Hello,

We make small household appliances under contract. We mould plastics and rubber, cut foam and assemble in house; motors, cells and electronics we buy. A retail group wants a robot vacuum and mop with laser mapping, 50,000 a year. Factory cost must stay under 110 euros, so please use what our own lines can do.

It works alone in flats with hard floors, rugs, hair and grit. It must turn round between chair legs 400 mm apart (soft bristles may reach further), pass under furniture 110 mm off the floor, and notice when it wedges under something lower. It crosses door strips 8 mm high, stops at stairs, sweeps along walls and travels at 0.25 m/s or more.

The ratings on the box are fixed: 14.4 V, 50 W, 3,000 Pa of suction, 2.8 hours at low suction, and 0.4 kg of water. We also want room for 0.5 litre of dust and a wiped path at least 250 mm wide. Owners should see both levels, and carry dust and leftover water to the sink in one trip. The robot weighs no more than 4.5 kg without water. Its top gets wiped with scouring cloths and should still look new after years.

Retailers ask for some treatment of the floor against germs as the robot passes. Whatever does it must be harmless when a child lifts the machine.

It charges on the dock we already make. That gives 24 V through two sprung contacts 73 mm apart across the direction of travel, 47 mm behind the robot's front edge. They reach pads 9 to 12 mm above the floor.

It must pass IEC 60335-2-2, and the laser must be class 1.

Regards

**Design reasoning**

**1. What the floor demands**

With 0.4 kg of water in a 3.8 kg robot, the weight is 4.2 × 9.81 = 41 N. Taking carpet drag as 0.15 of that gives 6.2 N, or 0.11 N·m at each 70 mm wheel. An 8 mm strip sets the belly at 11 mm.

**2. A body that can turn among chair legs**

A square body that turns within 400 mm is only 400/√2 = 283 mm wide, and the wheel wells alone span 265 mm. A round body turns in its own outline, so I choose one 350 mm across. The laser sits at its centre. The battery lies ahead of the axle and the container behind: 0.40 kg at 83.5 mm offsets most of the water's 0.4 kg at 115 mm.

**3. One trip to the sink**

Separate tanks need two latches and two trips. One clear PC container therefore holds water below and dust above, with a floor between.

- Water: about 195 cm² × 11.5 mm plus 166 cm² × 13 mm, about 0.43 litre after ribs.
- Dust: about 0.6 litre.
- The bay is only 245 mm wide, so the tank's foot spreads under the side panels and carries a cloth 277 mm wide.

A wick would keep draining in the dock. A small pump doses the water instead, through lanes that fork to four outlets 70 mm apart. It plugs into two moulded risers, so there are no hoses. The pump is bonded in and the tank welded, which saves parts; if the pump fails, the container is replaced.

**4. From the brush to the vents**

Air passes the roller, a 60 × 15 mm inlet, the pleated filter, a 26 × 8 mm port and the blower, and leaves through the left panel. The port, about 205 mm², is half the blower's 415 mm² inlet; that is the price of keeping it above the lid's seal. A rubber flap keeps dust in when the suction stops.

**5. A brush that rides over strips**

A fixed guard 3 mm off the floor would catch an 8 mm strip. The roller deck therefore hangs on two pivots and tilts up 9°, and its guard has a 25° ramp up to belly height. A silicone bellows follows the deck while its lip stays on the container. The guard's rear edge rises only 1.7 mm, so there the wheels must help to lift the body.

The roller turns at 8,500/6.52 = 1,300 rpm. Its 10 W motor gives 11.2 mN·m × 6.52 × 0.9² = 0.059 N·m, against an estimated need of 0.055. That is too close for a guess: the need must be measured on rugs before the motor is settled.

**6. Wheels that keep touching**

When the tank rides up an 8 mm strip, the axle rises 8 × 122/199 = 4.9 mm, and fixed wheels would spin in the air. Each wheel sits on a 61 mm sprung arm that drops 30 mm. The motor lies on the arm's pivot, so its leads hardly move.

- Speed: three stages of 46:12 give 56:1, and 4,800 rpm becomes 85 rpm, or 0.31 m/s.
- Torque: a 3 W motor gives 6.0 mN·m × 56 × 0.9³ = 0.24 N·m. I rate it at 0.18, against the 0.11 needed.
- Teeth: at 0.55 N·m peak the last mesh carries 0.55/0.0161 = 34 N. With a form factor of about 0.3, that is 34/(0.7 × 5.2 × 0.3) = 31 MPa, which acetal bears briefly.
- Bushes: 20 N at the tyre and the 11 N tooth force at rated torque put about 38 N on the outer bush, or 38/(6 × 4) = 1.6 MPa.

The spring presses each tyre down with an estimated 9.5 N. That is less than the wheel's share of the weight, so on a flat floor the arms rest on their upper stops. Pulling well above the rated torque can lift the body off them.

**7. A laser that notices low furniture**

The beam leaves at z 84.5 through an 8.7 mm slot. A round belt drives the head 6:1 at 300 rpm. A 0.5 W motor gives 2.7 mN·m × 6 = 0.016 N·m, against a need of 0.004.

The cap over the head is the highest point, at 100 mm. It hinges ahead of the head, and a knock from the front or above dips its rear about 2 mm onto a switch. A knock from behind isn't sensed. So the controller lets the robot back up only over floor it has just crossed, which also keeps it off stairs that no sensor sees behind the wheels. The dock is the one exception, as the robot leaves it backwards after hours of charging: the manual asks for flat, open floor there. The cap's three posts each hide about 11° of the camera's view, and block the laser, 24.5 mm beside it, at a second angle.

**8. Walls, knocks and stairs**

Two side brushes reach 57 mm beyond the rim. The bumper slides 3.5 mm and rocks 1.2° about one pin, and two switches tell left from right. Its dark ABS strip is the widest part, so it takes the scuffs.

The front cliff sensors look down 31 mm ahead of the trailing caster's contact. Just after reversing, the caster points forward and the lead is only 12 mm. So the controller keeps the robot to 0.31 × 12/31 = 0.12 m/s for the first 100 mm forward, which gives the sensors the same time. A caster that starts 1° off dead ahead needs 9.5 × ln(115/0.176) = 62 mm to swing within 20° of trailing.

**9. A top for scouring cloths**

Painted or bare plastic dulls, so most of the top is 3 mm toughened glass with touch keys under it. The rim and the laser's collar and cap stay PC-ABS. They need a UV-cured hard coat, which isn't in the model yet, as they would dull without it; its wear and price are still to be found. The glass weighs 0.54 kg, which the mass limit allows. Elastic adhesive holds it.

**10. Light against germs**

Four UV-C diodes shine down through quartz. The wheel-drop switches cut their supply when the robot is lifted and a wheel has dropped most of its 30 mm. That is too late: they must move to where the raised arms hold them closed, so that the first few millimetres of drop cut the light, but don't stop the wheels, which drop 4.9 mm at a strip. How few has to be worked out from the exposure limits for UV-C, and so has a seat for the switches, as the side gearmotors take the room ahead of the arms' lugs. At 0.31 m/s the dose is short, so its effect must be measured.

**11. Materials and processes at 50,000 a year**

The cost aim favours our own presses. The wheel drives use brushed motors and gears we mould, not bought gearboxes, and one step gear serves four places.

- Injection moulding: PC-ABS for skin parts, flame-retardant PC-ABS for the chassis round the battery, glass-filled nylon for arms and deck, acetal and nylon for gears. Most tall faces get 0.6° to 1° of draft. Hooks stand over windows where they can, which saves slides.
- Extrusion, cut to length: roller core, blades and squeegee. Moulding the core's four T slots would need 120 mm steel cores.
- Die cutting: foam seals, flap and cloth.
- Heading: caster stem and pin. Turning: wheel shafts. Like the extrusions, these are outside our own lines and have to be ordered.
- Bought: motors, blower, pump, range finder, battery, sensors, bearings, glass, filter, and the hard coating of the top's plastic.

**12. Leads that can't be swapped harmfully**

Leads run above the main board to sockets along its edges. Sockets of one series and pin count share one pin-out, so a wrong plug damages nothing. The UV board's plug would also fit a side brush's socket, which lacks the wheel-drop interlock, so its lead is kept too short to get there. The battery meets sprung blades and needs no plug.

**Order of assembly**

1. Build wheel arms, deck, laser unit, bumper, top and container as units.
2. Fit caster, contacts, sensors and side gearmotors to the chassis.
3. Lower in the deck and fit its bellows; add arms, housings and springs.
4. Fit blower, duct, laser unit and main board; plug in the leads.
5. Fit battery and hatch from below, then the side panels; plug in the touch keys' lead and fit the top shell with six screws from below.
6. Add the bumper on its springs and screw on its strip.
7. From below, fit roller, guard and side brushes.
8. Slide in the container until it latches.

**Service**

- Without tools: container, filter, cloth, guard and roller.
- One screw: each side brush. Two screws: the battery.

**Check against the brief**

- Turning within 400 mm: met, 350.4 mm over the strip.
- Under 110 mm: met, 100 mm.
- Noticing a wedge: to be tested going forward; missed in reverse until the cap's yoke also gives to a push from behind and works a switch.
- 8 mm strips: the belly clears by 3 mm and the charging pads by 2.2 mm; the side brushes' rubber arms hang lower and must bend. Climbing to be tested.
- Stairs: to be tested, above all just after reversing.
- Walls, hair and grit: to be tested.
- Speed: met, 0.31 m/s.
- 14.4 V: met.
- 50 W: to be tested. The blower, roller, wheels and side brushes are rated 30 + 10 + 6 + 3 = 49 W before losses and electronics, so they can't all run at their ratings. The controller slows the blower when the total passes 50 W.
- 3,000 Pa: the blower's rating at full speed, not while the 50 W limit slows it; suction at the floor to be tested.
- 2.8 hours: to be tested. 14.4 V × 5.2 Ah = 75 Wh allows 27 W on average.
- Water and dust: met, about 0.43 and 0.6 litre.
- Wiped path: to be tested. The cloth is 277 mm wide, and tape backs its middle 250 mm. With the two outer tapes 8 mm further in, it would back only 234 mm.
- Visible levels, one trip: met.
- Mass: met, 3.8 kg.
- Scouring: to be tested on the glass; missed on the PC-ABS rim, collar and cap until a trial shows that their hard coat outlasts the cloths.
- Germs: effect to be tested. Harmless on lifting: missed, as the light is cut only near full wheel drop; to be tested once the switches have moved.
- Dock: met, pads 73 mm apart at z 10.2, and 175.2 − 128 = 47 mm behind the front edge.
- IEC 60335-2-2 and laser class: to be tested; the range finder is bought as class 1.
- 110 euros: not costed; a priced parts list must come before release. Moulded gears, brushed motors, extruded roller parts and the hose-free tank serve it.

The model that follows doesn't have the UV switches in their new place yet, nor a yoke that senses a push from behind. Its release has to wait for both, for the roller's measured need, for the hard coat and its trial, for the priced parts list and for the controller's limits. The UV switches and the two limits on reversing come first, because they protect people.

design.py (build123d, millimetres) builds the pieces and their assembly, and ends with product, the parts list, where each made piece names the folder of its shop programs. Its other words: bodies: what moves as one, the first standing still; joins: how the copies of a body hold; joints: a tree, each at 0 in the pose drawn; stops: copies that meet at the end of a range; couples: gears, screws, belts and cables; followers: pushed along until they touch; rolls: how it runs on the floor; springs: their two ends; cables: drawn only; order: each copy with the way it comes from, and how far; show: about six seconds of the product at work; along: threaded on before the wire is fixed; bends: pressed aside as the other moves; limbs: a latch, tab or flap that bends as part of its piece; yearly: how many are made in a year; spec: the ratings, loads, sizes and flows of such a product; turn: leaves its place by turning; drives: what moves each axis; tools: tool points with their payload. Part 1 of 4:

FILE: design.py
"""Round robot vacuum and mop with lidar. x forward, y left, z up; angles round the rim count from the front."""

import math
from contextlib import contextmanager

from build123d import *


# ---------------------------------------------------------------- moulding and screws
DRAFT, TALL = 1.0, 0.6  # degrees: on short faces, on tall ones
WALL, FLOOR = 2.2, 2.5
PILOT, CLEAR, BOSS = 2.3, 3.3, 6.4  # for 2.9 thread-forming screws
PILOT_S, CLEAR_S, BOSS_S = 1.75, 2.6, 5.0  # for 2.2 thread-forming screws
PIN_SEAT, PIN_BORE = 2.97, 3.12  # for a plain 3 mm pin: pressed in, running
SIDES = (1, -1)  # left, right

# ---------------------------------------------------------------- skin
BODY_R, SHOULDER_R = 173, 11
TOP_Z, SEAM_Z, SKIRT_Z = 80, 67, 19
GLASS_R, GLASS_T, GLASS_HOLE_R = 156.5, 3, 41
GLUE_BED_RS, GLUE_BED_DEPTH = (144, 152), 0.8  # for the glass's elastic adhesive
KEYS = [(89, 21), (121, 25)]  # touch keys: x, diameter
DECK_TOP = TOP_Z - GLASS_T
DECK_Z = DECK_TOP - 3
RING_R, FLANGE_R = 158, 164
PANEL_X, BUMPER_X = -12.5, -4.8  # the two edges of the gap in each side
TONGUE_X, TONGUE_Z = (-14, 0), 38
GROOVES, GROOVE_PITCH, GROOVE_X, GROOVE_Z, GROOVE_L, GROOVE_W = 5, 6, -68, 44.5, 95, 3
VENT_X, VENT_L = -56, 44  # open length of the left grooves
BUMPER_Z, BUMPER_TOP, BUMPER_LIP_R = 24, 81.5, 161
WINDOW_W, WINDOW_H, WINDOW_Z = 279, 30, 48
OVAL_X, OVAL_W, OVAL_H, OVAL_Z = 43.5, 20, 29, 49.5
STRIP_R, STRIP_TOP, STRIP_IN, STRIP_STEP_X = 175.2, 32, 157, 2.8
STRIP_SCREW_R, STRIP_ANGLES, STRIP_BOSS_TOP = 169, (20, -20, 45, -45, 71, -71), 31
GUSSET_ANGLES = (0, 32, -32, 65, -65)
LAND_W, LAND_REACH = 12, 1  # on the top shell's edge, under the two outer gussets
GUIDE_X, GUIDE_D, BUMP, ROCK = 165, 4, 3.5, 1.2  # the bumper's pin, travel and rocking angle
BUMP_STOP_ANGLE, ROCK_STOP_ANGLE = 36, 80  # lugs that take a knock from ahead and from the side
TURRET_R, TURRET_TOP, TURRET_Z = 36, 100, 88.7
COLLAR_IN, COLLAR_R, POST_R, POST_ANGLES = 34, 40.4, 33.8, (0, 120, 240)
POST_T, POST_W = 4.4, 6.4  # a turret post's section: radial, across
YOKE_X, YOKE_Z, YOKE_T, YOKE_RS, YOKE_PIN_D, YOKE_TILT = 47, 71.9, 2.5, (31.4, 38), 4, 1.5  # the turret's hinge; YOKE_TILT in degrees
YOKE_LOW, YOKE_TOP, HOOK_YS = YOKE_Z - YOKE_T / 2, YOKE_Z + YOKE_T / 2, (8.3, 16.3)
RETURN_ANGLE, RETURN_R, RETURN_Z, RETURN_D, RETURN_WIRE = 55.5, 155.5, 27.6, 6, 0.5  # the bumper's two springs
RETURN_PEG_W, RETURN_PEG_H, RETURN_PEG_LS = 1.6, 4, (5, 3)  # their pegs; lengths on the chassis and on the bumper

# ---------------------------------------------------------------- container
BIN_FRONT, BIN_SIDE, BIN_NOTCH_X, BIN_NOTCH_Y = -43, 122, -110, 68  # front and notch
TRAY_X, TRAY_Z, WING_TOP, WING_R = -77, 5, 18.5, 18
BIN_Z, BIN_FLOOR, LID_Z, LAP_TOP, BIN_TOP = 14, 32, 49, 53.5, 66.7
BIN_WALL = 2.5
SEAL_GAP, SEAL_T, SEAL_W = 1, 1.5, 3.1  # foam seals of lid and filter
FLAP_LAP, FLAP_ROOT, FLAP_T, FLAP_OPEN = 3, 4, 0.5, 60  # over the inlet; FLAP_OPEN in degrees
INLET_W, INLET_H, INLET_Z = 60, 15, 35.5
PORT_Y, PORT_W, PORT_H, PORT_Z = 100, 26, 8, 59.2
FILTER_X, FILTER_L, FILTER_Y, FILTER_T = -100, 100, 44, 12
FILLER, FILLER_D, FILLER_TOP = (-157.5, -26.6), 15, 35  # outside, in a pocket beside the latch
PUMP_YS, PUMP_Z, PUMP_L, PUMP_HOLE, NOZZLE_D, NOZZLE_L = (52, 60), 23, 20, 4, 2.4, 7  # the pump's ports and the contacts
RISER_X, RISER_L, RISER_W, RISER_WALL, RISER_TOP = -82.8, 3, 6.2, 1.6, 27.5  # the two water passages that the pump plugs into
LANE_XS, LANE_W, LANE_DEPTH = (RISER_X, -89, -93), 1.6, 0.8  # channels under the tank
DRIP_PITCH, DRIP_D, DRIP_STRIP_X = 70, 1.5, (-96.5, -78.5)  # four outlets
SKI_X, SKI_ANGLE, SKI_W = -65, 30, 230  # the lip that lifts the tank over a sill
WATER_X, BAFFLE_X, BAFFLE_Y = -115, (-145, -110), 30
WING_RIB_X = -111
BARBS, BARB_Z = [(-104, -1), (-92, 1)], 51  # x and side of the lid's snaps
LATCH_W, LATCH_X, LATCH_POST_X, LATCH_Z, LATCH_BACK, LATCH_LIFT, LATCH_BITE = 26, -145, -152.3, 44, -159, 3.5, 2.8
RECESS_Y, RECESS_X = (-38, LATCH_W / 2), -171.6  # the pocket for filler and latch, and where its dividing wall ends
RAIL_L, RAIL_YS, RAIL_TOP, RAIL_PLAY = 9.2, (7.1, 9.9), 66.4, 0.15  # the latch's guides
BRIDGE_X = (RECESS_X + 0.4, LATCH_BACK - 2.5)  # the lid's grip
MOP_T, HOOK_T = 2, 1
HOOK_STRIPS = [(-107, 70), (-107, -70), (-146, 0)]  # the outer two back the cloth over 250

# ---------------------------------------------------------------- side brushes
BRUSH_X, BRUSH_Y, BRUSH_R, BRUSH_ANGLE = 97, 109, 86.5, -33
HUB_R, HUB_Z, HUB_TOP = 10, 10, 18.5
SLEEVE_R, SLEEVE_Z, SLEEVE_SLOPE, SLEEVE_D, TUFT_D = 28, 7.5, 22, 6, 3.6
TUFT_STATIONS = [(37, 4.3, 16, 2.4, 1.7), (48, 2.1, 7, 3.4, 1.3), (66, 1.1, 1, 5.6, 0.9), (BRUSH_R - 0.4, 0.8, 0, 8.3, 0.7)]  # radius, z, lean, half width, half height
BRUSH_SHAFT, BRUSH_FLAT, BRUSH_SHAFT_Z = 5, 1.75, 13.5
BRUSH_CORE_R, SPOKE_R, SPOKE_ZS = 4.6, 8.4, (11.5, 17)

# ---------------------------------------------------------------- chassis
UNDER_Z, LEDGE_Z = 11, 21.5
FLOOR_Z, PLATE_Z = UNDER_Z + FLOOR, LEDGE_Z + FLOOR
PAN_R, PAN_TOP_R, PAN_X = 143, 153, -74
FRONT_R, REAR_R = 165, 169.8
DISH_R, DISH_TOP_R = 33, 15
TUBES, TUBE_TOP = [(111, 77), (111, -77), (-22, 144), (-22, -144), (-64, -137), (-103, 75)], 65
PANEL_SCREW_R, PANEL_ANGLES = 163, (101, 112)
BATTERY_X, BATTERY_W, BATTERY_L, BATTERY_ROOF = 83.5, 37.8, 137, 52.4
BATTERY_KEY_X, BATTERY_KEY_W, BATTERY_KEY_DEPTH, BATTERY_PAD_T = 9, 2, 3, 2
HATCH_SCREW_Y, HATCH_EAR_Z, BATTERY_LEAD_Y = 76, 15.5, 7
BLADES_X, BLADES_L, BLADES_W, BLADES_TOP = 77, 6, 15, 57  # the battery's connector
GLIDE_YS = (-100, -35, 35)  # ribs over and under the container
CASTER_X, CASTER_WELL_R, CASTER_ROOF, CASTER_BOSS_TOP = 131.5, 25.6, 35, 52
CASTER_D, CASTER_W, TRAIL, STEM_D = 30, 14, 9.5, 5
CONTACT_X, CONTACT_Y, CONTACT_L, CONTACT_W, CONTACT_T, CONTACT_Z, CONTACT_TOP = 128, 36.5, 14, 9, 0.4, 10.2, 20
CONTACT_SCREW_X = CONTACT_X - 12.5
CLIFF_R, CLIFF_ANGLE, SIDE_CLIFF = 157, 13, (20, 143)  # the front pair looks down 31 ahead of where the caster touches
CLIFF_L, CLIFF_W, CLIFF_TOP, CLIFF_TAB = 16, 8, 30.5, 12
EYES, EYE_Z, EYE_POST_R = (7, -7, 36, -36, -75.5), 45, 147
SWITCH_ANGLE, SWITCH_POST_R, SWITCH_PEG, SWITCH_TIP, TAB_T = 27.5, 149.5, 10, 21.65, 2
PINS_SCREW, PINS_Z = (-31, sum(PUMP_YS) / 2), PUMP_Z - 3
ROCKER, ROCKER_Z = (50.6, -70), 16.5
UV_X, UV_YS, UV_SCREW_Y, UV_Z, UV_L, UV_W = 55, (-42, -14, 14, 42), 28, 19, 100, 12
BOARD_X, BOARD_L, BOARD_W, BOARD_Z, BOARD_T = 97, 74, 132, 59, 1.6
BOARD_POSTS = [(72, 52), (72, -52), (113, 23.5), (113, -23.5)]
KEY_BOARD_X, KEY_BOARD_L, KEY_BOARD_W = 105, 62, 30

# ---------------------------------------------------------------- wheel arms
MODULE, PINION_N, STEP_N, SHIFT = 0.7, 12, 46, 0.3
STAGE = MODULE * (PINION_N + STEP_N) / 2
ARM_L, RATIO = 3 * STAGE, STEP_N / PINION_N
WHEEL_D, WHEEL_W, RIM_R, TRACK, TREADS = 70, 20, 31, 240, 24
RIM_KEYS, RIM_KEY_H = 12, 1
PIVOT_Z, DROP = 40, 30  # DROP in degrees
ARM_TILT = math.degrees(math.asin((PIVOT_Z - WHEEL_D / 2) / ARM_L))
PIVOT_X = ARM_L * math.cos(math.radians(ARM_TILT))
ARM_Y, CASE_H, CASE_R, NOSE_R = 89, 18, 19.4, 14.5  # heights in an arm count outward from ARM_Y
PLATE_H, SLEEVE_H, SLEEVE_JOURNAL, TRUNNION_D = CASE_H + 2, 43.5, 27.2, 8
WHEEL_H = TRACK / 2 - ARM_Y
CASE_SCREWS = [(x, s * y) for x, y in ((-9, 16.8), (-2.5 * STAGE, 17.6)) for s in SIDES]
GEAR_HS, STEP_W, STEP_WEB = (13.3, 8.7), 3.7, 2  # underside of each step gear's wheel, its width and its web
GEAR_PIN_H, GEAR_PIN_L, BORE_TAPER_L = 1.2, 22, 4
BUSH_HS, SHAFT_D, SHAFT_FLAT, SHAFT_HS, CLIP_H = (15.2, 26), 6, 2, (2.4, 7.9, 30.3, 36.2), 14.35
LUG_R, LUG_T, LUG_ANGLE, LUG_STOP_X, PEG_D = 28.5, 4, 70, 51.9, 4
BAY_GAP, RIB = 0.4, 2.7
WELL_X, WELL_Y = (BIN_FRONT + BAY_GAP + RIB, 78), (88.5, 132.5)
HOUSING_STEP_Y, HOUSING_LOW, HOUSING_TOP = 107.6, 63.5, 73.6
HOUSING_SCREWS = [(-21.5, 82.6), (71, 82.6), (-8, 138.4)]
SPRING_Y, SPRING_POST_X, SPRING_POST_Z, SPRING_D = 96.5, -32, 68.5, 6.4
SPRING_COILS, SPRING_TENSION = 76, 6  # SPRING_TENSION in N, wound in; the empty robot's weight keeps both arms on their upper stops
DROP_SWITCH = (35, 103.6)
LEAD_FORK, LEAD_FORK_GAP = (71, 129), 7.1
MOTOR_D, MOTOR_L, MOTOR_HOLES = 24.4, 31, 17

# ---------------------------------------------------------------- roller
ROLLER_X, ROLLER_Z, ROLLER_R, CORE_R, CORE_L, CORE_BORE = 5, 20, 20, 11, 120, 8
TROUGH_R, TROUGH_Y, TROUGH_Z = 21.5, 69, 13.3
DECK_PIVOT, DECK_LIFT, DECK_PEG_D, SADDLE_Y = (-31, 36.8), 9, 6, 73.3  # DECK_LIFT in degrees
STOP_PEG = (26.5, 27.9)
GUARD_Z, GUARD_TOP, SQUEEGEE_X, SQUEEGEE_L = 3, 5, -13, 124
RAMP_X, RAMP_ANGLE = (19.5, 37), 25  # the guard rises to the height of the belly
HOLDER_Y, HOLDER_W, CHANNEL_Y = (62.5, 72), 16, 77.2
DECK_SCREWS = [(ROLLER_X - 25.5, 15.8), (ROLLER_X - 6, 46), (ROLLER_X + 30, 15.8)]
ROLLER_PINION_N, ROLLER_GEAR_N, TRAIN_ANGLE = 20, 34, 36
ROLLER_STAGE = MODULE * (ROLLER_PINION_N + ROLLER_GEAR_N) / 2
ROLLER_RATIO = ROLLER_GEAR_N / ROLLER_PINION_N
COVER_Y = (TROUGH_Y + 2, 84.6)
ROLLER_STEP = (ROLLER_X + ROLLER_STAGE * math.cos(math.radians(TRAIN_ANGLE)), ROLLER_Z + ROLLER_STAGE * math.sin(math.radians(TRAIN_ANGLE)))
ROLLER_MOTOR = (ROLLER_STEP[0] + STAGE * math.cos(math.radians(TRAIN_ANGLE)), ROLLER_STEP[1] + STAGE * math.sin(math.radians(TRAIN_ANGLE)))
COVER_SCREWS = [(-7, 32.5), (20, 54), (43, 26)]
ROLLER_GEAR_Y, ROLLER_STEP_Y, ROLLER_BEARING_Y, STUB = 71.4, 76.4, 64, 5
STUB_L, STUB_CORNER_R, STUB_LEAD = 6.5, 0.5, 0.8  # the roller's square stub: its length, its corners and its tapered tip
SNAP_Y, SNAP_Z, SNAP_RAMP = 48, 25, 0.55
DUCT_X, BOOT_LIP = -35, BIN_FRONT - 0.9
BOOT_SEAT, BOOT_SEAT_X = 4.5, BIN_FRONT + 1.6  # the window that holds the boot's mouth: how far it stands round the inlet, and the floor of its rebate
ROLLER_MOTOR_D, ROLLER_MOTOR_L, ROLLER_MOTOR_HOLES, ROLLER_MOTOR_BOSS, ROLLER_MOTOR_SHAFT = 27.7, 38, 16, 10, 2.3  # size 385

# ---------------------------------------------------------------- lidar
HEAD_R, HEAD_TOP, LASER_X, BEAM_Z = 29.8, 95, -24.5, 84.5
LIDAR_Z, LIDAR_POSTS = 58, [(-30, 43), (-30, -43), (45, 0)]
LIDAR_BEARING_Z, PLATTER_Z, BELT_Z = 62, 68, 65
BELT_R, PULLEY_R, BELT_D, LIDAR_MOTOR, LIDAR_MOTOR_HOLES = 27, 4.5, 1.5, (40, -36), 16
HOOD_POSTS, HOOD_POST_TOP = [(21, -6), (-2, 22), (-20, 9)], 90.5
RANGER_SCREWS, RANGER_Z, CODE_R, CODE_TEETH, CODE_ANGLE = [(11, 7), (-9, 10)], 74.5, 20.5, 15, 20
TOOTH_W, INDEX_W = 4.2, 2  # the one narrow tooth marks straight ahead
CAP_SPRING_R, CAP_SPRING_D, CAP_WIRE = 34.8, 5, 0.35  # under the yoke's rear
CAP_SWITCH_ANGLE, CAP_SWITCH_TAB, CAP_SWITCH_TRAVEL = 205, 7.2, 2.5

# ---------------------------------------------------------------- blower
FAN, FAN_R, FAN_Z, FAN_TOP, FAN_DUCT_Z = (-75, 104), 31, 35, 50, 52
FAN_EARS, FAN_EAR_Z, GROMMET_Z, FAN_INLET, MOUTH_X = [(-49, 77), (-80, 141)], 45, 41, 23, -108.4
SNOUT_X, SNOUT_W, SNOUT_Y = -55, 22, 146


# ================================================================ features
def slope(angle):
    return math.tan(math.radians(angle))


def polar(r, angle):
    return r * math.cos(math.radians(angle)), r * math.sin(math.radians(angle))


def wall_r(z):
    """The body's outer radius at a height: it widens downward by the draft."""
    return BODY_R + (SEAM_Z - z) * slope(TALL)


ACROSS_X, ACROSS_Y = Plane.YZ, Plane.XZ  # sketch planes for side features; ACROSS_Y counts toward -y


@contextmanager
def extruded(start, end, draft=DRAFT, mode=Mode.ADD, plane=Plane.XY):
    """Opens a sketch at start and extrudes it to end. It narrows on the way by draft, or widens if that is negative."""
    base = plane.offset(start)
    with BuildSketch(base) as sketch:
        yield sketch
    way = base.z_dir * math.copysign(1, end - start)
    solids = extrude([base * face for face in sketch.sketch_local.faces()], amount=abs(end - start), dir=way, mode=Mode.PRIVATE).solids()
    if draft:
        flanks = [[face for face in solid.faces() if abs(face.normal_at().dot(way)) < 0.5] for solid in solids]
        solids = [solid.draft(faces, Plane(base.origin, z_dir=way), draft) for solid, faces in zip(solids, flanks)]
    add(solids, mode=mode)


def removed(start, end, draft=DRAFT, plane=Plane.XY):
    return extruded(start, end, draft, Mode.SUBTRACT, plane)


def outline(*corners, mode=Mode.ADD):
    """A polygon in the open sketch; a third number rounds that corner."""
    with BuildSketch(mode=Mode.PRIVATE) as sketch:
        Polygon(*(corner[:2] for corner in corners), align=None)
        for corner in corners:
            if len(corner) > 2:
                fillet(sketch.vertices().sort_by_distance(corner[:2])[0], corner[2])
    add(sketch.sketch, mode=mode)


def revolved(*corners, at=(0, 0), mode=Mode.ADD):
    """A profile of (radius, z) turned about an upright axis."""
    with BuildSketch(Plane.XZ.shift_origin((at[0], 0, 0)).offset(-at[1])) as sketch:
        outline(*corners)
    revolve(sketch.sketch.faces(), Axis((*at, 0), (0, 0, 1)), mode=mode)


def span(x0, x1, y0, y1, radius=0, mode=Mode.ADD):
    """A rectangle between two x and two y."""
    with Locations(((x0 + x1) / 2, (y0 + y1) / 2)):
        if radius:
            RectangleRounded(abs(x1 - x0), abs(y1 - y0), radius, mode=mode)
        else:
            Rectangle(abs(x1 - x0), abs(y1 - y0), mode=mode)


def discs(points, d, mode=Mode.ADD):
    with Locations(*points):
        Circle(d / 2, mode=mode)


def bosses(points, d, start, end, draft=DRAFT, plane=Plane.XY):
    with extruded(start, end, draft, plane=plane):
        discs(points, d)


def holes(points, d, start, end, draft=0, plane=Plane.XY):
    with removed(start, end, draft, plane):
        discs(points, d)


def web(a, ra, b, rb, mode=Mode.ADD):
    """Two discs and the straight web between them."""
    heading = math.degrees(math.atan2(b[1] - a[1], b[0] - a[0]))
    flare = math.degrees(math.acos((ra - rb) / math.dist(a, b)))
    touch = lambda centre, r, angle: tuple(c + d for c, d in zip(centre, polar(r, heading + angle)))
    with BuildLine(mode=Mode.PRIVATE) as rim:
        ThreePointArc(touch(a, ra, flare), touch(a, ra, 180), touch(a, ra, -flare))
        Line(touch(a, ra, -flare), touch(b, rb, -flare))
        ThreePointArc(touch(b, rb, -flare), touch(b, rb, 0), touch(b, rb, flare))
        Line(touch(b, rb, flare), touch(a, ra, flare))
    add(Face(rim.wire()), mode=mode)


def pilots(points, start, end, d=PILOT, plane=Plane.XY):
    holes(points, d, start, end, TALL, plane)


def ring_recess(inner, outer, start, end):
    with removed(start, end, 3):
        Circle(outer)
        Circle(inner, mode=Mode.SUBTRACT)


def around(r, angles):
    """Places on a circle, each with its x pointing outward."""
    return Locations(*(Location(polar(r, angle), angle) for angle in angles))


def both(x, y):
    return [(x, y), (x, -y)]


ORIGIN = [(0, 0)]
TURRET_POSTS = [polar(POST_R, angle) for angle in POST_ANGLES]
RETURN_ANGLES = [side * RETURN_ANGLE for side in SIDES]
RETURN_END = wall_r(RETURN_Z) - WALL - 0.03
RETURN_PEG_ZS = (RETURN_Z - RETURN_PEG_H / 2, RETURN_Z + RETURN_PEG_H / 2)


# ================================================================ skin
def post_section(grow=0):
    with around(POST_R, POST_ANGLES):
        SlotOverall(POST_W + 2 * grow, POST_T + 2 * grow, rotation=90)


def hook_windows():
    for side in SIDES:
        span(YOKE_X - YOKE_PIN_D / 2 - 0.2, YOKE_X + YOKE_PIN_D / 2 + 0.6, side * (HOOK_YS[0] - 0.2), side * (HOOK_YS[1] + 0.2))


def gusset_lands():
    with around(FLANGE_R, GUSSET_ANGLES[-2:]):
        Rectangle(4 * LAND_REACH, LAND_W)


HOOK_FLOOR = YOKE_Z - YOKE_PIN_D / 2 - 0.1


def make_top_shell():
    with BuildPart() as shell:
        revolved((RING_R, DECK_Z), (RING_R, SEAM_Z), (BODY_R, SEAM_Z), (wall_r(TOP_Z), TOP_Z, SHOULDER_R), (RING_R + 0.4, TOP_Z), (RING_R + 0.1, TOP_Z - 0.3), (RING_R, DECK_TOP))
        with removed(SEAM_Z, TOP_Z + 1, -DRAFT):
            span(PANEL_X, 200, -200, 200)
        with BuildPart(mode=Mode.SUBTRACT):  # the ring's hollow, with the lap for the side panels
            inner = wall_r(TOP_Z) - WALL
            revolved((150, SEAM_Z), (BODY_R - 1.1, SEAM_Z), (BODY_R - 1.15, SEAM_Z + 1.9), (inner + 0.1, SEAM_Z + 1.9), (inner, TOP_Z - WALL, SHOULDER_R - WALL),
                     (RING_R + WALL + 0.1, TOP_Z - WALL), (RING_R + WALL, DECK_Z), (150, DECK_Z))
            with removed(SEAM_Z, TOP_Z + 1, -DRAFT):
                span(PANEL_X - WALL, 200, -200, 200)
            with removed(TOP_Z, SEAM_Z + 0.2):  # the latch's catch
                span(LATCH_BACK - 2.2, LATCH_BACK + 0.08, -LATCH_W / 2, LATCH_W / 2)
            with removed(TOP_Z, SEAM_Z + 0.2):  # and its gussets, which keep the latch down on its way there
                for y in (-10, 0, 10):
                    span(-200, LATCH_BACK - 1, y - 0.9, y + 0.9)
        with extruded(DECK_Z, DECK_TOP, 0):
            Circle(FLANGE_R)
            span(-200, PANEL_X - 1, -200, 200, mode=Mode.SUBTRACT)
            Circle(RING_R + 1)
            with Locations((KEY_BOARD_X, 0)):
                RectangleRounded(KEY_BOARD_L + 2, KEY_BOARD_W + 2, 3, mode=Mode.SUBTRACT)
        ring_recess(*GLUE_BED_RS, DECK_TOP, DECK_TOP - GLUE_BED_DEPTH)
        with BuildPart():  # the far gusset stays on this ramp when the bumper is pushed aside, and slides back up it
            edge = FLANGE_R + LAND_REACH
            revolved((RING_R, DECK_Z), (edge + 0.05, DECK_Z), (edge, DECK_TOP - LAND_REACH), (FLANGE_R, DECK_TOP), (RING_R, DECK_TOP))
            with extruded(DECK_Z, DECK_TOP, mode=Mode.INTERSECT):
                gusset_lands()
        with extruded(DECK_Z, TONGUE_Z, TALL):  # tongues that close the gaps beside the bumper
            Circle(FLANGE_R)
            Circle(FLANGE_R - 2.4, mode=Mode.SUBTRACT)
            span(*TONGUE_X, -200, 200, mode=Mode.INTERSECT)
        # collar round the lidar, with a notch that backs each of the turret's posts
        revolved((0, DECK_Z), (COLLAR_R, DECK_Z), (COLLAR_R - 0.1, TOP_Z, 0.5), (0, TOP_Z))
        revolved((0, DECK_Z), (COLLAR_IN - 0.1, DECK_Z), (COLLAR_IN, TOP_Z), (0, TOP_Z), mode=Mode.SUBTRACT)
        with BuildPart(mode=Mode.SUBTRACT):  # cored from below, except behind the notches
            revolved((COLLAR_IN + 2.2, DECK_Z), (COLLAR_R - 2, DECK_Z), (COLLAR_R - 2.1, TOP_Z - 2.4), (COLLAR_IN + 2.3, TOP_Z - 2.4))
            with removed(DECK_Z, TOP_Z, -DRAFT):
                with around(COLLAR_R, POST_ANGLES):
                    Rectangle(2 * (COLLAR_R - COLLAR_IN), POST_W + 3)
        with removed(DECK_Z, TOP_Z + 1, -DRAFT):
            post_section(0.15)
        with extruded(DECK_Z, HOOK_FLOOR - WALL):  # hooks for the yoke's trunnions, each under a window for its steel
            for side in SIDES:
                span(YOKE_X - YOKE_PIN_D / 2 - 2.6, YOKE_X + YOKE_PIN_D / 2, *(side * y for y in HOOK_YS))
        with removed(DECK_TOP, HOOK_FLOOR):
            hook_windows()
        with extruded(DECK_Z, SEAM_Z):  # guide ribs over the container
            for y in GLIDE_YS:
                span(-math.sqrt((RING_R - 2) ** 2 - y * y), BIN_FRONT, y - 0.8, y + 0.8)
            span(BIN_FRONT, BIN_FRONT + 1.6, -BIN_SIDE, BIN_NOTCH_Y)
        bosses(TUBES, BOSS, DECK_Z, TUBE_TOP)
        pilots(TUBES, TUBE_TOP, DECK_Z + 0.4)
    return shell.part


def make_top_glass():
    with BuildPart() as glass:
        with extruded(DECK_TOP, TOP_Z, 0):
            Circle(GLASS_R)
            Circle(GLASS_HOLE_R, mode=Mode.SUBTRACT)
        chamfer(glass.edges().group_by(Axis.Z)[-1], 0.4)
        with removed(TOP_Z, TOP_Z - 0.15, 0):  # etched rings by which a finger finds the keys
            for x, d in KEYS:
                discs([(x, 0)], d)
                discs([(x, 0)], d - 1.4, Mode.SUBTRACT)
    return glass.part


def make_turret_cap():
    with BuildPart() as cap:
        revolved((0, TURRET_TOP), (TURRET_R - 0.2, TURRET_TOP, 2.5), (TURRET_R, TURRET_Z), (TURRET_R - 2, TURRET_Z), (TURRET_R - 2.2, TURRET_TOP - WALL, 0.8), (0, TURRET_TOP - WALL))
        with extruded(TURRET_Z, YOKE_TOP, TALL):
            post_section(-0.05)
        with BuildPart():  # each post runs on inside the skirt
            with extruded(TURRET_Z, TURRET_TOP - 1.5, -TALL):
                post_section(-0.05)
            revolved((0, TURRET_Z), (TURRET_R - 1, TURRET_Z), (TURRET_R - 1, TURRET_TOP), (0, TURRET_TOP), mode=Mode.INTERSECT)
        pilots(TURRET_POSTS, YOKE_TOP, YOKE_TOP + 8, PILOT_S)
    return cap.part


def make_turret_yoke():
    """Carries the cap and hinges ahead of it: a knock from the front or from above dips its rear onto a switch."""
    with BuildPart() as yoke:
        tongue, reach = HOOK_YS[0] - 0.2, HOOK_YS[1] + 3
        with extruded(YOKE_LOW, YOKE_TOP, 0):
            Circle(YOKE_RS[1])
            span(0, YOKE_X, -tongue, tongue)
            Circle(YOKE_RS[0], mode=Mode.SUBTRACT)
            discs(TURRET_POSTS, CLEAR_S, Mode.SUBTRACT)
        bosses([(YOKE_X, YOKE_Z)], YOKE_PIN_D, -reach, reach, 0, ACROSS_Y)
        with extruded(YOKE_TOP, DECK_Z):  # rests against the collar
            span(-CAP_SPRING_R - 1.5, -CAP_SPRING_R + 1, -4, 4)
    return yoke.part


PANEL_INSIDE = [(BODY_R - 2.6, LEDGE_Z), (BODY_R - 2.1, SEAM_Z + 1.7)]


def side_panel(side):
    with BuildPart() as panel:
        seam, top = SEAM_Z - 0.3, PANEL_INSIDE[1][1]
        revolved((RING_R, SKIRT_Z), (wall_r(SKIRT_Z), SKIRT_Z), (wall_r(seam), seam), (BODY_R - 1.15, seam), (BODY_R - 1.2, top), *PANEL_INSIDE[::-1], (RING_R, LEDGE_Z))
        with extruded(SKIRT_Z, seam, TALL):  # return at the gap
            Circle(BODY_R - 1)
            Circle(FLANGE_R + 0.4, mode=Mode.SUBTRACT)
            span(PANEL_X - 2.6, PANEL_X + 5, 0, side * 200, mode=Mode.INTERSECT)
        with extruded(SKIRT_Z, top + 1, TALL, Mode.INTERSECT):
            span(-200, PANEL_X + 0.4, side * (BIN_SIDE + 0.3), side * 200)
        with removed(top, seam, 0):
            span(PANEL_X - WALL - 0.3, 0, 0, side * 200)
        with BuildPart(mode=Mode.SUBTRACT):
            with extruded(-side * 120, -side * 180, 0, plane=ACROSS_Y):
                with Locations((GROOVE_X, GROOVE_Z)), GridLocations(1, GROOVE_PITCH, 1, GROOVES):
                    SlotOverall(GROOVE_L, GROOVE_W)
            revolved((0, SKIRT_Z), (wall_r(SKIRT_Z) - 0.9, SKIRT_Z), (wall_r(SEAM_Z) - 0.9, SEAM_Z), (0, SEAM_Z), mode=Mode.SUBTRACT)
        if side > 0:  # the blower's vents
            with removed(-140, -180, 0, ACROSS_Y):
                with Locations((VENT_X, GROOVE_Z)), GridLocations(1, GROOVE_PITCH, 1, GROOVES):
                    SlotOverall(VENT_L, GROOVE_W - 0.4)
        holes([polar(PANEL_SCREW_R, side * angle) for angle in PANEL_ANGLES], CLEAR, SKIRT_Z, LEDGE_Z)
    return panel.part


def make_left_panel():
    return side_panel(1)


def make_right_panel():
    return side_panel(-1)


def window_shape(grow=0, mode=Mode.ADD):
    with Locations((0, WINDOW_Z)):
        RectangleRounded(WINDOW_W + 2 * grow, WINDOW_H + 2 * grow, max(2.5 + grow, 0.5), mode=mode)


def oval_shape(grow=0):
    with Locations((OVAL_X, OVAL_Z)):
        SlotOverall(OVAL_H + 2 * grow, OVAL_W + 2 * grow, rotation=90)


def layer(outer, inner, mode=Mode.ADD):
    """A skin between two depths under the bumper's face."""
    revolved(*((wall_r(z) - depth, z) for depth, z in ((inner, BUMPER_Z), (outer, BUMPER_Z), (outer, SEAM_Z + 2), (inner, SEAM_Z + 2))), mode=mode)


def make_bumper():
    with BuildPart() as bumper:
        r, lip = wall_r(BUMPER_TOP), BUMPER_TOP - WALL
        revolved((wall_r(BUMPER_Z), BUMPER_Z), (r, BUMPER_TOP, SHOULDER_R), (BUMPER_LIP_R, BUMPER_TOP, 0.7), (BUMPER_LIP_R, lip), (r - WALL + 0.02, lip, SHOULDER_R - WALL), (wall_r(BUMPER_Z) - WALL, BUMPER_Z))
        with removed(BUMPER_Z, BUMPER_TOP + 1, -TALL):
            span(-200, BUMPER_X - 0.3, -200, 200)
        with extruded(DECK_TOP + 0.1, lip + 0.1, 0):  # gussets that ride on the top shell
            with around(BUMPER_LIP_R + 3.4, GUSSET_ANGLES):
                Rectangle(6.4, 2)
        screws = [polar(STRIP_SCREW_R, angle) for angle in STRIP_ANGLES]
        bosses(screws, BOSS_S + 0.4, STRIP_BOSS_TOP, BUMPER_Z)
        pilots(screws, BUMPER_Z, STRIP_BOSS_TOP, PILOT_S)
        with extruded(*RETURN_PEG_ZS[::-1]):  # pegs for the springs
            with around(RETURN_END + (1 - RETURN_PEG_LS[1]) / 2, RETURN_ANGLES):
                Rectangle(RETURN_PEG_LS[1] + 1, RETURN_PEG_W)
        with removed(90, 180, 0, ACROSS_X):
            window_shape()
        with removed(150, 180, 0, ACROSS_Y):
            oval_shape()
    return bumper.part


def make_front_window():
    with BuildPart() as window:
        with extruded(90, 180, 0, plane=ACROSS_X):
            window_shape(-0.15)
        layer(0.55, WALL, Mode.INTERSECT)  # sunk only so far that its wall stays thick enough to fill
        with BuildPart():  # flange behind the bumper's wall
            with extruded(90, 180, 0, plane=ACROSS_X):
                window_shape(1.7)
                window_shape(-1.8, Mode.SUBTRACT)
            layer(WALL, WALL + 1.2, Mode.INTERSECT)
    return window.part


def make_side_window():
    with BuildPart() as window:
        with extruded(150, 180, 0, plane=ACROSS_Y):
            oval_shape(-0.15)
        layer(1, WALL, Mode.INTERSECT)
        with BuildPart():  # flange
            with extruded(150, 180, 0, plane=ACROSS_Y):
                oval_shape(2.5)
            layer(WALL, WALL + 1.2, Mode.INTERSECT)
    return window.part


def make_bumper_strip():
    with BuildPart() as strip:
        seat, flange = wall_r(BUMPER_Z), LEDGE_Z - 0.8
        revolved((STRIP_IN, SKIRT_Z), (STRIP_R, SKIRT_Z, 2), (STRIP_R - 0.2, STRIP_TOP, 0.6), (seat + 0.2, STRIP_TOP), (seat + 0.1, BUMPER_Z), (seat - 1.2, BUMPER_Z), (seat - 1.3, flange), (STRIP_IN, flange))
        with removed(SKIRT_Z, STRIP_TOP + 1, -DRAFT):
            span(-200, BUMPER_X - 0.2, -200, 200)
        with removed(BUMPER_Z, STRIP_TOP + 1, -DRAFT):
            span(-200, STRIP_STEP_X, -200, 200)
        screws = [polar(STRIP_SCREW_R, angle) for angle in STRIP_ANGLES]
        bosses(screws, 7.4, flange, BUMPER_Z)
        holes(screws, 4.8, SKIRT_Z, SKIRT_Z + 2, DRAFT)
        holes(screws, CLEAR_S, SKIRT_Z, BUMPER_Z)
        with removed(SKIRT_Z, LEDGE_Z, 0):  # clears the caster and the cliff sensors' view
            Circle(CLIFF_R + CLIFF_W / 2 + BUMP + 1)
            span(0, 200, -49, 49, mode=Mode.INTERSECT)
            span(GUIDE_X - 4.5, 200, -12, 12, mode=Mode.SUBTRACT)
        with removed(SKIRT_Z, LEDGE_Z, 0):  # the guide pin's slot
            web((GUIDE_X + 0.1, 0), GUIDE_D / 2 + 0.15, (GUIDE_X + BUMP + 0.2, 0), GUIDE_D / 2 + 0.15)
    return strip.part


def make_bumper_spring():
    return tube(RETURN_D, RETURN_D - 2 * RETURN_WIRE, RETURN_END - RETURN_R)


# ================================================================ container
def bin_outline(inset, recess=True):
    Circle(BODY_R + 0.2 - inset)
    span(-200, BIN_FRONT - inset, inset - BIN_SIDE, BIN_SIDE - inset, max(5 - inset, 1.5), Mode.INTERSECT)
    span(BIN_NOTCH_X - inset, 0, BIN_NOTCH_Y - inset, 200, 2 + inset, Mode.SUBTRACT)
    if recess:
        span(-200, LATCH_X + inset, RECESS_Y[0] - inset, RECESS_Y[1] + inset, mode=Mode.SUBTRACT)


def tray_outline(inset, mode=Mode.ADD):
    with BuildSketch(mode=Mode.PRIVATE) as tray:
        Circle(BODY_R + 0.2 - inset)
        span(-200, TRAY_X - inset, -200, 200, mode=Mode.INTERSECT)
        fillet(tray.vertices().group_by(Axis.X)[-1], WING_R - inset)
    add(tray.sketch, mode=mode)


def bin_inset(z):
    return (z - BIN_Z) * slope(TALL)


def barb_y(side, inset):
    return (BIN_NOTCH_Y if side > 0 else BIN_SIDE) - bin_inset(LID_Z) - inset


BARB_WINDOW = (BARB_Z - 0.55, BARB_Z + 1.4)
FILTER_H, FILTER_BACK = BIN_TOP - WALL - BIN_FLOOR, FILTER_Y + SEAL_GAP + FILTER_T


def partition(thickness):
    """The wall between dust and clean air, on either side of the filter."""
    for way, end in zip(SIDES, (BIN_FRONT, -BODY_R)):
        span(FILTER_X + way * (FILTER_L / 2 - 3), end, FILTER_Y - thickness, FILTER_Y)


def filter_frame():
    """The partition, and the ribs behind and beside the filter that press it on its seal."""
    partition(WALL)
    for way in SIDES:
        end = FILTER_X + way * FILTER_L / 2
        span(end + way * 0.1, end + way * 2, FILTER_Y - 1, FILTER_BACK + 2)
        span(end - way * 3, end + way * 1, FILTER_BACK, FILTER_BACK + 2)


def divider():
    """The wall between the filler's pocket and the latch's."""
    span(RECESS_X, LATCH_X + 1, -LATCH_W / 2 - WALL, -LATCH_W / 2)


def make_tank():
    """Water below, dust above: one clear moulding with a floor between."""
    with BuildPart() as tank:
        lap, roof = bin_inset(LID_Z), BIN_FLOOR - WALL
        with extruded(BIN_Z, LID_Z, TALL):
            bin_outline(0, recess=False)
        with extruded(BIN_Z, WING_TOP, TALL):
            tray_outline(0)
        with extruded(BIN_Z, TRAY_Z):
            tray_outline(0)
        with removed(BIN_FLOOR, LID_Z + 1, -TALL):  # the pocket for filler and latch
            span(-200, LATCH_X + bin_inset(BIN_FLOOR), RECESS_Y[0] - bin_inset(BIN_FLOOR), RECESS_Y[1] + bin_inset(BIN_FLOOR))
        with extruded(BIN_FLOOR, LID_Z, TALL):
            divider()
        with extruded(LID_Z, LAP_TOP, TALL):
            bin_outline(lap + 1.25)
        with BuildPart(mode=Mode.SUBTRACT):  # the dust's room
            with extruded(LAP_TOP, BIN_FLOOR, TALL):
                bin_outline(lap + BIN_WALL)
            with extruded(LAP_TOP, BIN_Z + WALL, TALL):
                bin_outline(lap + BIN_WALL)
                span(TRAY_X, 0, -200, 200, mode=Mode.INTERSECT)
            with removed(BIN_Z, BIN_FLOOR + 2.5, TALL):
                span(-200, 0, FILTER_Y - 2.6, FILTER_Y + 0.2)
            with removed(BIN_Z, BIN_FLOOR - 2, TALL):  # four ribs carry the pump's cover
                for x in (-60, -50):
                    span(x - 0.9, x + 0.9, FILTER_Y - 1, FILTER_Y + 1.4)
                    span(x - 0.9, x + 0.9, BIN_NOTCH_Y - 4.4, BIN_NOTCH_Y - 1)
            with removed(BIN_FLOOR - 0.1, LAP_TOP + 1, TALL):
                filter_frame()
                span(FILTER_X, 0, FILTER_Y, 100, mode=Mode.SUBTRACT)  # the front ribs stand on the pump's cover
        bosses([FILLER], FILLER_D + 4, BIN_FLOOR, FILLER_TOP, TALL)
        with BuildPart(mode=Mode.SUBTRACT):  # the water's room, with two baffles
            with extruded(TRAY_Z, WING_TOP - 2, TALL):
                tray_outline(WALL)
            with extruded(TRAY_Z, roof, TALL):
                bin_outline(WALL, recess=False)
                span(-200, TRAY_X - WALL, -200, 200, mode=Mode.INTERSECT)
            with removed(roof, TRAY_Z + 3, TALL):
                for side in SIDES:
                    span(*BAFFLE_X, side * (BAFFLE_Y - 0.9), side * (BAFFLE_Y + 0.9))
            with removed(WING_TOP - 2, TRAY_Z + 1.7, TALL):  # a rib in each wing shows through the wall
                for side in SIDES:
                    span(WING_RIB_X - 0.8, WING_RIB_X + 0.8, side * BIN_SIDE, side * 140)
            bosses([FILLER], FILLER_D + 0.1, roof, FILLER_TOP + 1, TALL)
        bosses([(LATCH_POST_X, 0)], BOSS_S + 0.5, BIN_FLOOR, LATCH_Z + 2, TALL)  # the latch's post
        with extruded(BIN_FLOOR, RAIL_TOP, TALL):  # its rails reach up to where the top shell pushes it
            for side in SIDES:
                span(LATCH_POST_X - RAIL_L / 2, LATCH_POST_X + RAIL_L / 2, *(side * y for y in RAIL_YS))
        with extruded(BIN_FLOOR, LID_Z, TALL):  # and are tied to the walls
            for side in SIDES:
                span(LATCH_POST_X - 1.1, LATCH_POST_X + 1.1, side * (RAIL_YS[1] - 1), side * (LATCH_W / 2 + 1))
        pilots([(LATCH_POST_X, 0)], LATCH_Z + 2, BIN_FLOOR + 3, PILOT_S)
        with removed(BIN_FRONT + 1, BIN_FRONT - 6, 0, ACROSS_X):
            with Locations((0, INLET_Z)):
                RectangleRounded(INLET_W, INLET_H, 3)
        holes([(y, PUMP_Z) for y in PUMP_YS], PUMP_HOLE, BIN_FRONT + 1, TRAY_X - 4, plane=ACROSS_X)
        for x, side in BARBS:  # each lets go over a 45 degree ramp, when a fingertip lifts the lid by its grip
            with extruded(x - 5, x + 5, 0, plane=ACROSS_X):
                outline(*((side * barb_y(side, inset), BARB_Z + z) for inset, z in ((1.7, -1.1), (0.75, -0.15), (0.75, 0.1), (1.7, 2.2))))
            with removed(LID_Z, LID_Z - 4):
                span(x - 8, x + 8, side * barb_y(side, 1.2), side * barb_y(side, -2))
    return tank.part


def make_bin_lid():
    with BuildPart() as lid:
        lap, roof = bin_inset(LID_Z), BIN_TOP - WALL
        with extruded(LID_Z, BIN_TOP, TALL):
            bin_outline(lap)
        chamfer(lid.edges().group_by(Axis.Z)[-1], 0.6)
        with extruded(LID_Z, BIN_TOP, TALL):
            divider()
        with extruded(roof, BIN_TOP):  # a grip across the latch's pocket, on two cheeks
            span(*BRIDGE_X, -LATCH_W / 2 - 1.6, LATCH_W / 2 + 1.6)
        with extruded(roof, LID_Z, TALL):
            for side in SIDES:
                span(*BRIDGE_X, side * (LATCH_W / 2 - 0.2), side * (LATCH_W / 2 + 1.2))
        with removed(LID_Z, LAP_TOP + SEAL_GAP, TALL):
            bin_outline(lap + 1.15)
        with BuildPart(mode=Mode.SUBTRACT):
            with extruded(LID_Z, roof, TALL):
                bin_outline(lap + BIN_WALL - 0.1)
            with removed(roof, LAP_TOP + SEAL_GAP, TALL):
                filter_frame()
            with removed(roof, roof - 2.5, TALL):
                span(-200, 0, FILTER_Y - 2.2, FILTER_Y)
        with removed(FILTER_X - FILTER_L / 2 - 0.1, FILTER_X + FILTER_L / 2 + 0.1, 0, ACROSS_X):  # the ribs' lead-in over the filter
            rim = LAP_TOP + SEAL_GAP
            outline((FILTER_BACK, rim), (FILTER_BACK + 1.2, rim), (FILTER_BACK, rim + 3))
        with removed(BIN_NOTCH_X + 1, BIN_NOTCH_X - 5, 0, ACROSS_X):
            with Locations((PORT_Y, PORT_Z)):
                RectangleRounded(PORT_W, PORT_H, 2)
        for x, side in BARBS:
            with removed(x - 5.3, x + 5.3, 0, ACROSS_X):
                span(side * barb_y(side, 1.5), side * barb_y(side, -1), *BARB_WINDOW)
    return lid.part


def make_lid_seal():
    with BuildPart() as seal:
        inset = bin_inset(LID_Z) + 1.3
        with extruded(0, SEAL_T, 0):
            bin_outline(inset)
        with BuildPart(mode=Mode.SUBTRACT):
            with extruded(0, SEAL_T, 0):
                bin_outline(inset + SEAL_W)
            with removed(0, SEAL_T, 0):
                partition(SEAL_W)
    return seal.part


def make_filter_seal():
    with BuildPart() as seal:
        with extruded(0, SEAL_T, 0):
            RectangleRounded(FILTER_L - 0.2, FILTER_H, 0.5)
            RectangleRounded(FILTER_L - 8, FILTER_H - 2 * SEAL_W, 0.5, mode=Mode.SUBTRACT)
    return seal.part


FLAP_W, FLAP_H = INLET_W + 2 * FLAP_LAP, FLAP_ROOT + INLET_H + FLAP_LAP + 1


def make_inlet_flap():
    """Suction bends it open; it falls shut over the inlet and keeps the dust in. y runs down from its top edge."""
    with BuildPart() as flap:
        with extruded(0, FLAP_T, 0):
            span(-FLAP_W / 2, FLAP_W / 2, 0, FLAP_H, 2)
    return flap.part


def make_pump_cover():
    """Sealed in over the pump and its leads; it carries the filter's front end and the ribs that press that on its seal."""
    with BuildPart() as cover:
        wall = bin_inset(LID_Z) + BIN_WALL + (LAP_TOP - BIN_FLOOR + 2) * slope(TALL) + 0.05
        room = (TRAY_X + 0.3, BIN_FRONT - wall, FILTER_Y + 0.1, BIN_NOTCH_Y - wall)
        with extruded(BIN_FLOOR - 2, BIN_FLOOR, 0):
            span(*room)
        with extruded(BIN_FLOOR, LAP_TOP, TALL):
            filter_frame()
            span(*room, mode=Mode.INTERSECT)
    return cover.part


RISER_BACK, INTAKE_TOP = RISER_X - RISER_L / 2 - RISER_WALL, TRAY_Z + 3
DRIPS = [(LANE_XS[2], (n - 1.5) * DRIP_PITCH) for n in range(4)]
BOTTOM_Z, SKI_TOP = MOP_T + HOOK_T, UNDER_Z - 0.4
SKI = [(TRAY_X, BOTTOM_Z), (SKI_X, BOTTOM_Z + (SKI_X - TRAY_X) * slope(SKI_ANGLE)), (SKI_X, SKI_TOP), (TRAY_X + 0.1 + (SKI_TOP - TRAY_Z) / slope(SKI_ANGLE), SKI_TOP), (TRAY_X + 0.1, TRAY_Z)]


def riser_bores():
    with Locations(*((RISER_X, y) for y in PUMP_YS)):
        Rectangle(RISER_L, RISER_W)


def intake():
    span(RISER_BACK - 0.05, RISER_X, PUMP_YS[1] - RISER_W / 2 + 0.3, PUMP_YS[1] + RISER_W / 2 - 0.3)


def lanes():
    """They fork twice, so that the way to each of the four outlets is equally long."""
    half, (first, second, third) = LANE_W / 2, LANE_XS
    span(first - half, first + half, -half, PUMP_YS[0])
    span(second, first, -half, half)
    span(second - half, second + half, -DRIP_PITCH - half, DRIP_PITCH + half)
    for side in SIDES:
        span(third, second, side * DRIP_PITCH - half, side * DRIP_PITCH + half)
        span(third - half, third + half, side * (DRIP_PITCH / 2 - half), side * (1.5 * DRIP_PITCH + half))

def make_tank_bottom():
    """With the pump's two risers, so that no hose lies in the tank."""
    with BuildPart() as bottom:
        inset = (BIN_Z - TRAY_Z) * slope(DRAFT)
        with extruded(TRAY_Z, BOTTOM_Z, 3):
            tray_outline(inset)
        with extruded(TRAY_Z, TRAY_Z + 1.5):  # locates it for the ultrasonic weld
            tray_outline(WALL + 0.1)
            tray_outline(WALL + 1.5, Mode.SUBTRACT)
        with extruded(-SKI_W / 2, SKI_W / 2, 0, plane=ACROSS_Y):
            outline(*SKI, (TRAY_X - 1, TRAY_Z), (TRAY_X - 1, BOTTOM_Z))
        with extruded(TRAY_Z, RISER_TOP, TALL):
            span(RISER_BACK, 2 * RISER_X - RISER_BACK, PUMP_YS[0] - RISER_W / 2 - RISER_WALL, PUMP_YS[1] + RISER_W / 2 + RISER_WALL)
        with removed(BOTTOM_Z, RISER_TOP - RISER_WALL, TALL):
            riser_bores()
        with removed(BOTTOM_Z, INTAKE_TOP, TALL):
            intake()
        holes([(y, PUMP_Z) for y in PUMP_YS], PUMP_HOLE, TRAY_X, RISER_X, plane=ACROSS_X)
        with removed(BOTTOM_Z, BOTTOM_Z + LANE_DEPTH, 3):
            lanes()
    return bottom.part


def make_drip_strip():
    """Shuts the risers and lanes from below, and lies on the cloth."""
    with BuildPart() as strip:
        with extruded(0, HOOK_T, 0):
            span(*DRIP_STRIP_X, DRIPS[0][1] - 5, DRIPS[-1][1] + 5, 2)
            discs(DRIPS, DRIP_D, Mode.SUBTRACT)
    return strip.part


def make_strainer():
    with BuildPart() as gauze:
        with extruded(0, 0.3, 0):
            span(-4.2, 4.2, 0, 6)
    return gauze.part


def make_mop_cloth():
    with BuildPart() as cloth:
        with extruded(0, MOP_T, 0):
            tray_outline(2)
    return cloth.part


LATCH_FOOT, LATCH_TOP = BIN_FLOOR + LATCH_LIFT, SEAM_Z + LATCH_BITE


def latch_grooves():
    for side in SIDES:
        span(LATCH_POST_X - RAIL_L / 2 - RAIL_PLAY, LATCH_POST_X + RAIL_L / 2 + RAIL_PLAY, side * (RAIL_YS[0] - RAIL_PLAY), side * (LATCH_W / 2 + 1))


def make_latch():
    """Slides on two rails; a finger presses its ledge down, and draws the container out by the lip."""
    with BuildPart() as latch:
        half, back, nose, well = LATCH_W / 2 - 0.3, LATCH_BACK - 0.35, LATCH_X - 0.3, LATCH_SPRING_D + 1.2
        with extruded(LATCH_FOOT, LATCH_TOP, TALL):
            span(back, nose, -half, half)
        with extruded(LATCH_FOOT, LATCH_FOOT + WALL):
            span(1 - BODY_R, back + 1, 0.2 - half, half - 0.2)
        with extruded(LATCH_FOOT + WALL, LATCH_FOOT + 7, 3):
            span(1.04 - BODY_R, 3.1 - BODY_R, 0.3 - half, half - 0.3)
        with removed(LATCH_FOOT, LATCH_TOP, TALL):
            latch_grooves()
        for start, end, size in ((LATCH_FOOT, LATCH_Z, well), (LATCH_TOP, LATCH_Z + 2, well + 0.4)):  # rooms for the spring and the screw
            with removed(start, end, TALL):
                with Locations((LATCH_POST_X, 0)):
                    RectangleRounded(size, size, 1.5)
        holes([(LATCH_POST_X, 0)], BOSS_S + 0.7, LATCH_Z, LATCH_Z + 2)
        with removed(-half, half, 0, ACROSS_Y):  # the ramp that the top shell rides up runs over its whole top
            outline((back + 1, LATCH_TOP), (nose, SEAM_Z - 1.2), (nose, LATCH_TOP))
        with removed(1.5 - well / 2, well / 2 - 1.5, 0, ACROSS_Y):  # and no square edge stands behind the screw's room
            edge = LATCH_POST_X - well / 2
            outline((edge - 1.2, LATCH_TOP), (edge, LATCH_TOP - 1.2), (edge, LATCH_TOP))
    return latch.part


def make_fill_plug():
    with BuildPart() as plug:
        r = FILLER_D / 2 + 0.3
        revolved((0.5, 1.5), (r + 2, 1.5), (r + 2, 0), (r, 0), (r, -5), (r - 0.7, -6), (r - 1.6, -6), (r - 1.7, 0), (0.5, 0))  # vented through its middle
        with extruded(1.5, 8, 3):
            span(2, 4.6, -6, 6, 0.8)
    return plug.part


STUD_HEAD = 1.2
STUD_PROFILE = [(0, STUD_HEAD), (2.7, STUD_HEAD), (3, STUD_HEAD - 0.3), (3, 0), (1.97, 0), (1.97, -4.2), (1.7, -4.8), (0, -4.8)]


def make_tank_contact():
    with BuildPart() as stud:
        revolved(*STUD_PROFILE)
    return stud.part


def make_filter():
    with BuildPart() as cassette:
        with extruded(0, FILTER_H, 0):
            Rectangle(FILTER_L - 0.2, FILTER_T)
        with removed(3, FILTER_H - 3, 0):
            Rectangle(FILTER_L - 8, FILTER_T + 1)
        folds = [(x - FILTER_L / 2 + 3, 4.5 * (-1) ** n) for n, x in enumerate(range(0, FILTER_L - 5, 2))]
        with extruded(2, FILTER_H - 2, 0):
            outline(*((x, y + 0.8) for x, y in folds), *((x, y - 0.8) for x, y in folds[::-1]))
    return cassette.part


NOZZLES = [(y - PINS_SCREW[1], 0) for y in PUMP_YS]
PUMP_WALL_X, PUMP_FLANGE, PUMP_GAP, PUMP_SLEEVE_L = TRAY_X + (LAP_TOP - PUMP_Z) * slope(TALL), 1.25, 1, 4.8


def make_pump():
    with BuildPart() as pump:
        floor = BIN_Z + WALL - PUMP_Z
        with extruded(floor, 6, 0):
            span(0, 10, -7, 7, 1)
        with extruded(10, PUMP_L, 0, plane=ACROSS_X):
            Circle(6)
        bosses(NOZZLES, NOZZLE_D, 0, -NOZZLE_L, 0, ACROSS_X)
    return pump.part


def make_pump_seal():
    """Two sleeves on one flange: the nozzles squeeze them by a quarter in the water's wall and in the risers, and the pump is bonded down with the flange squeezed by a fifth."""
    with BuildPart() as seal:
        with extruded(0, PUMP_FLANGE, 0):
            SlotCenterToCenter(PUMP_YS[1] - PUMP_YS[0], 6.4)
        bosses(NOZZLES, PUMP_HOLE + 0.4, 0, -PUMP_SLEEVE_L, 0)
        holes(NOZZLES, NOZZLE_D - 0.1, PUMP_FLANGE, -PUMP_SLEEVE_L)
    return seal.part


def make_tape():
    with BuildPart() as tape:
        with extruded(0, HOOK_T / 2, 0):
            RectangleRounded(20, 110, 4)
    return tape.part


# ================================================================ side brushes
def sleeve_plane():
    """Square to a brush arm, at the sleeve's mouth."""
    x, z = polar(1, -SLEEVE_SLOPE)
    return Plane((SLEEVE_R, 0, SLEEVE_Z), x_dir=(0, 1, 0), z_dir=(x, 0, z))


def flatted(d, flat, mode=Mode.ADD):
    with BuildSketch(mode=Mode.PRIVATE) as sketch:
        Circle(d / 2)
        span(flat, d, -d, d, mode=Mode.SUBTRACT)
    add(sketch.sketch, mode=mode)


def brush_spider():
    """A hub with six spokes, which the rubber is moulded round."""
    with BuildPart(mode=Mode.PRIVATE) as spider:
        for end in (HUB_Z, HUB_TOP):
            bosses(ORIGIN, 2 * BRUSH_CORE_R, SPOKE_ZS[0], end)
        with extruded(*SPOKE_ZS):
            with PolarLocations(SPOKE_R - 2.5, 6):
                Rectangle(5, 1.8)
    return spider.part


def make_brush_core():
    with BuildPart() as core:
        add(brush_spider())
        with removed(HUB_TOP, BRUSH_SHAFT_Z, 0):
            flatted(BRUSH_SHAFT + 0.05, BRUSH_FLAT + 0.02)
        holes(ORIGIN, BRUSH_SHAFT + 0.9, HUB_TOP, HUB_TOP - 0.4, 45)
        holes(ORIGIN, 5.6, HUB_Z, SPOKE_ZS[0])
        holes(ORIGIN, 2.7, HUB_Z, HUB_TOP)
    return core.part


def make_brush_hub():
    with BuildPart() as hub:
        revolved((0, HUB_Z), (HUB_R - 1, HUB_Z, 1.5), (HUB_R, HUB_Z + 4.8), (HUB_R - 0.6, HUB_TOP, 1), (0, HUB_TOP))
        for turn in (0, 120, 240):
            arm = Plane(Rot(0, 0, turn) * sleeve_plane().location)
            bosses(ORIGIN, SLEEVE_D, 0, -22, 0, arm)
            holes(ORIGIN, TUFT_D, 0, -12, plane=arm)
        holes(ORIGIN, 13.8, HUB_TOP, HUB_Z + 2.8, 3)
        add(brush_spider(), mode=Mode.SUBTRACT)
    return hub.part


def make_bristle_tuft():
    """A bundle of nylon bristles: round in its sleeve, fanned out flat on the floor."""
    with BuildPart() as tuft:
        mouth = sleeve_plane()
        bosses(ORIGIN, TUFT_D, -12, 0.6, 0, mouth)
        with BuildSketch(mouth.offset(0.2)):
            Ellipse(TUFT_D / 2 - 0.1, TUFT_D / 2 - 0.15)
        for x, z, lean, half_w, half_t in TUFT_STATIONS:
            with BuildSketch(Plane((x, 0, z), x_dir=(0, 1, 0), z_dir=(1, 0, -slope(lean)))):
                Ellipse(half_w, half_t)
        loft()
    return tuft.part


# ================================================================ lidar
def lidar_eyes():
    """The camera's window and the laser's."""
    outline((-7, BEAM_Z - 5, 2.5), (7, BEAM_Z - 5, 2.5), (9.8, BEAM_Z + 6, 2.5), (-9.8, BEAM_Z + 6, 2.5))
    with Locations((LASER_X, BEAM_Z)):
        SlotOverall(7, 4.6, rotation=90)


def make_lidar_hood():
    with BuildPart() as hood:
        foot = PLATTER_Z + 2
        revolved((0, HEAD_TOP), (HEAD_R - 0.4, HEAD_TOP, 2), (HEAD_R, foot), (HEAD_R - 1.6, foot), (HEAD_R - 2, HEAD_TOP - 1.6), (0, HEAD_TOP - 1.6))
        bosses(HOOD_POSTS, 8, HEAD_TOP - 1.6, HOOD_POST_TOP)  # screw wells
        holes(HOOD_POSTS, 5, HEAD_TOP, HOOD_POST_TOP + 1.6, DRAFT)
        holes(HOOD_POSTS, CLEAR_S, HEAD_TOP, HOOD_POST_TOP)
        with removed(6, 32, -TALL, ACROSS_Y):
            lidar_eyes()
    return hood.part
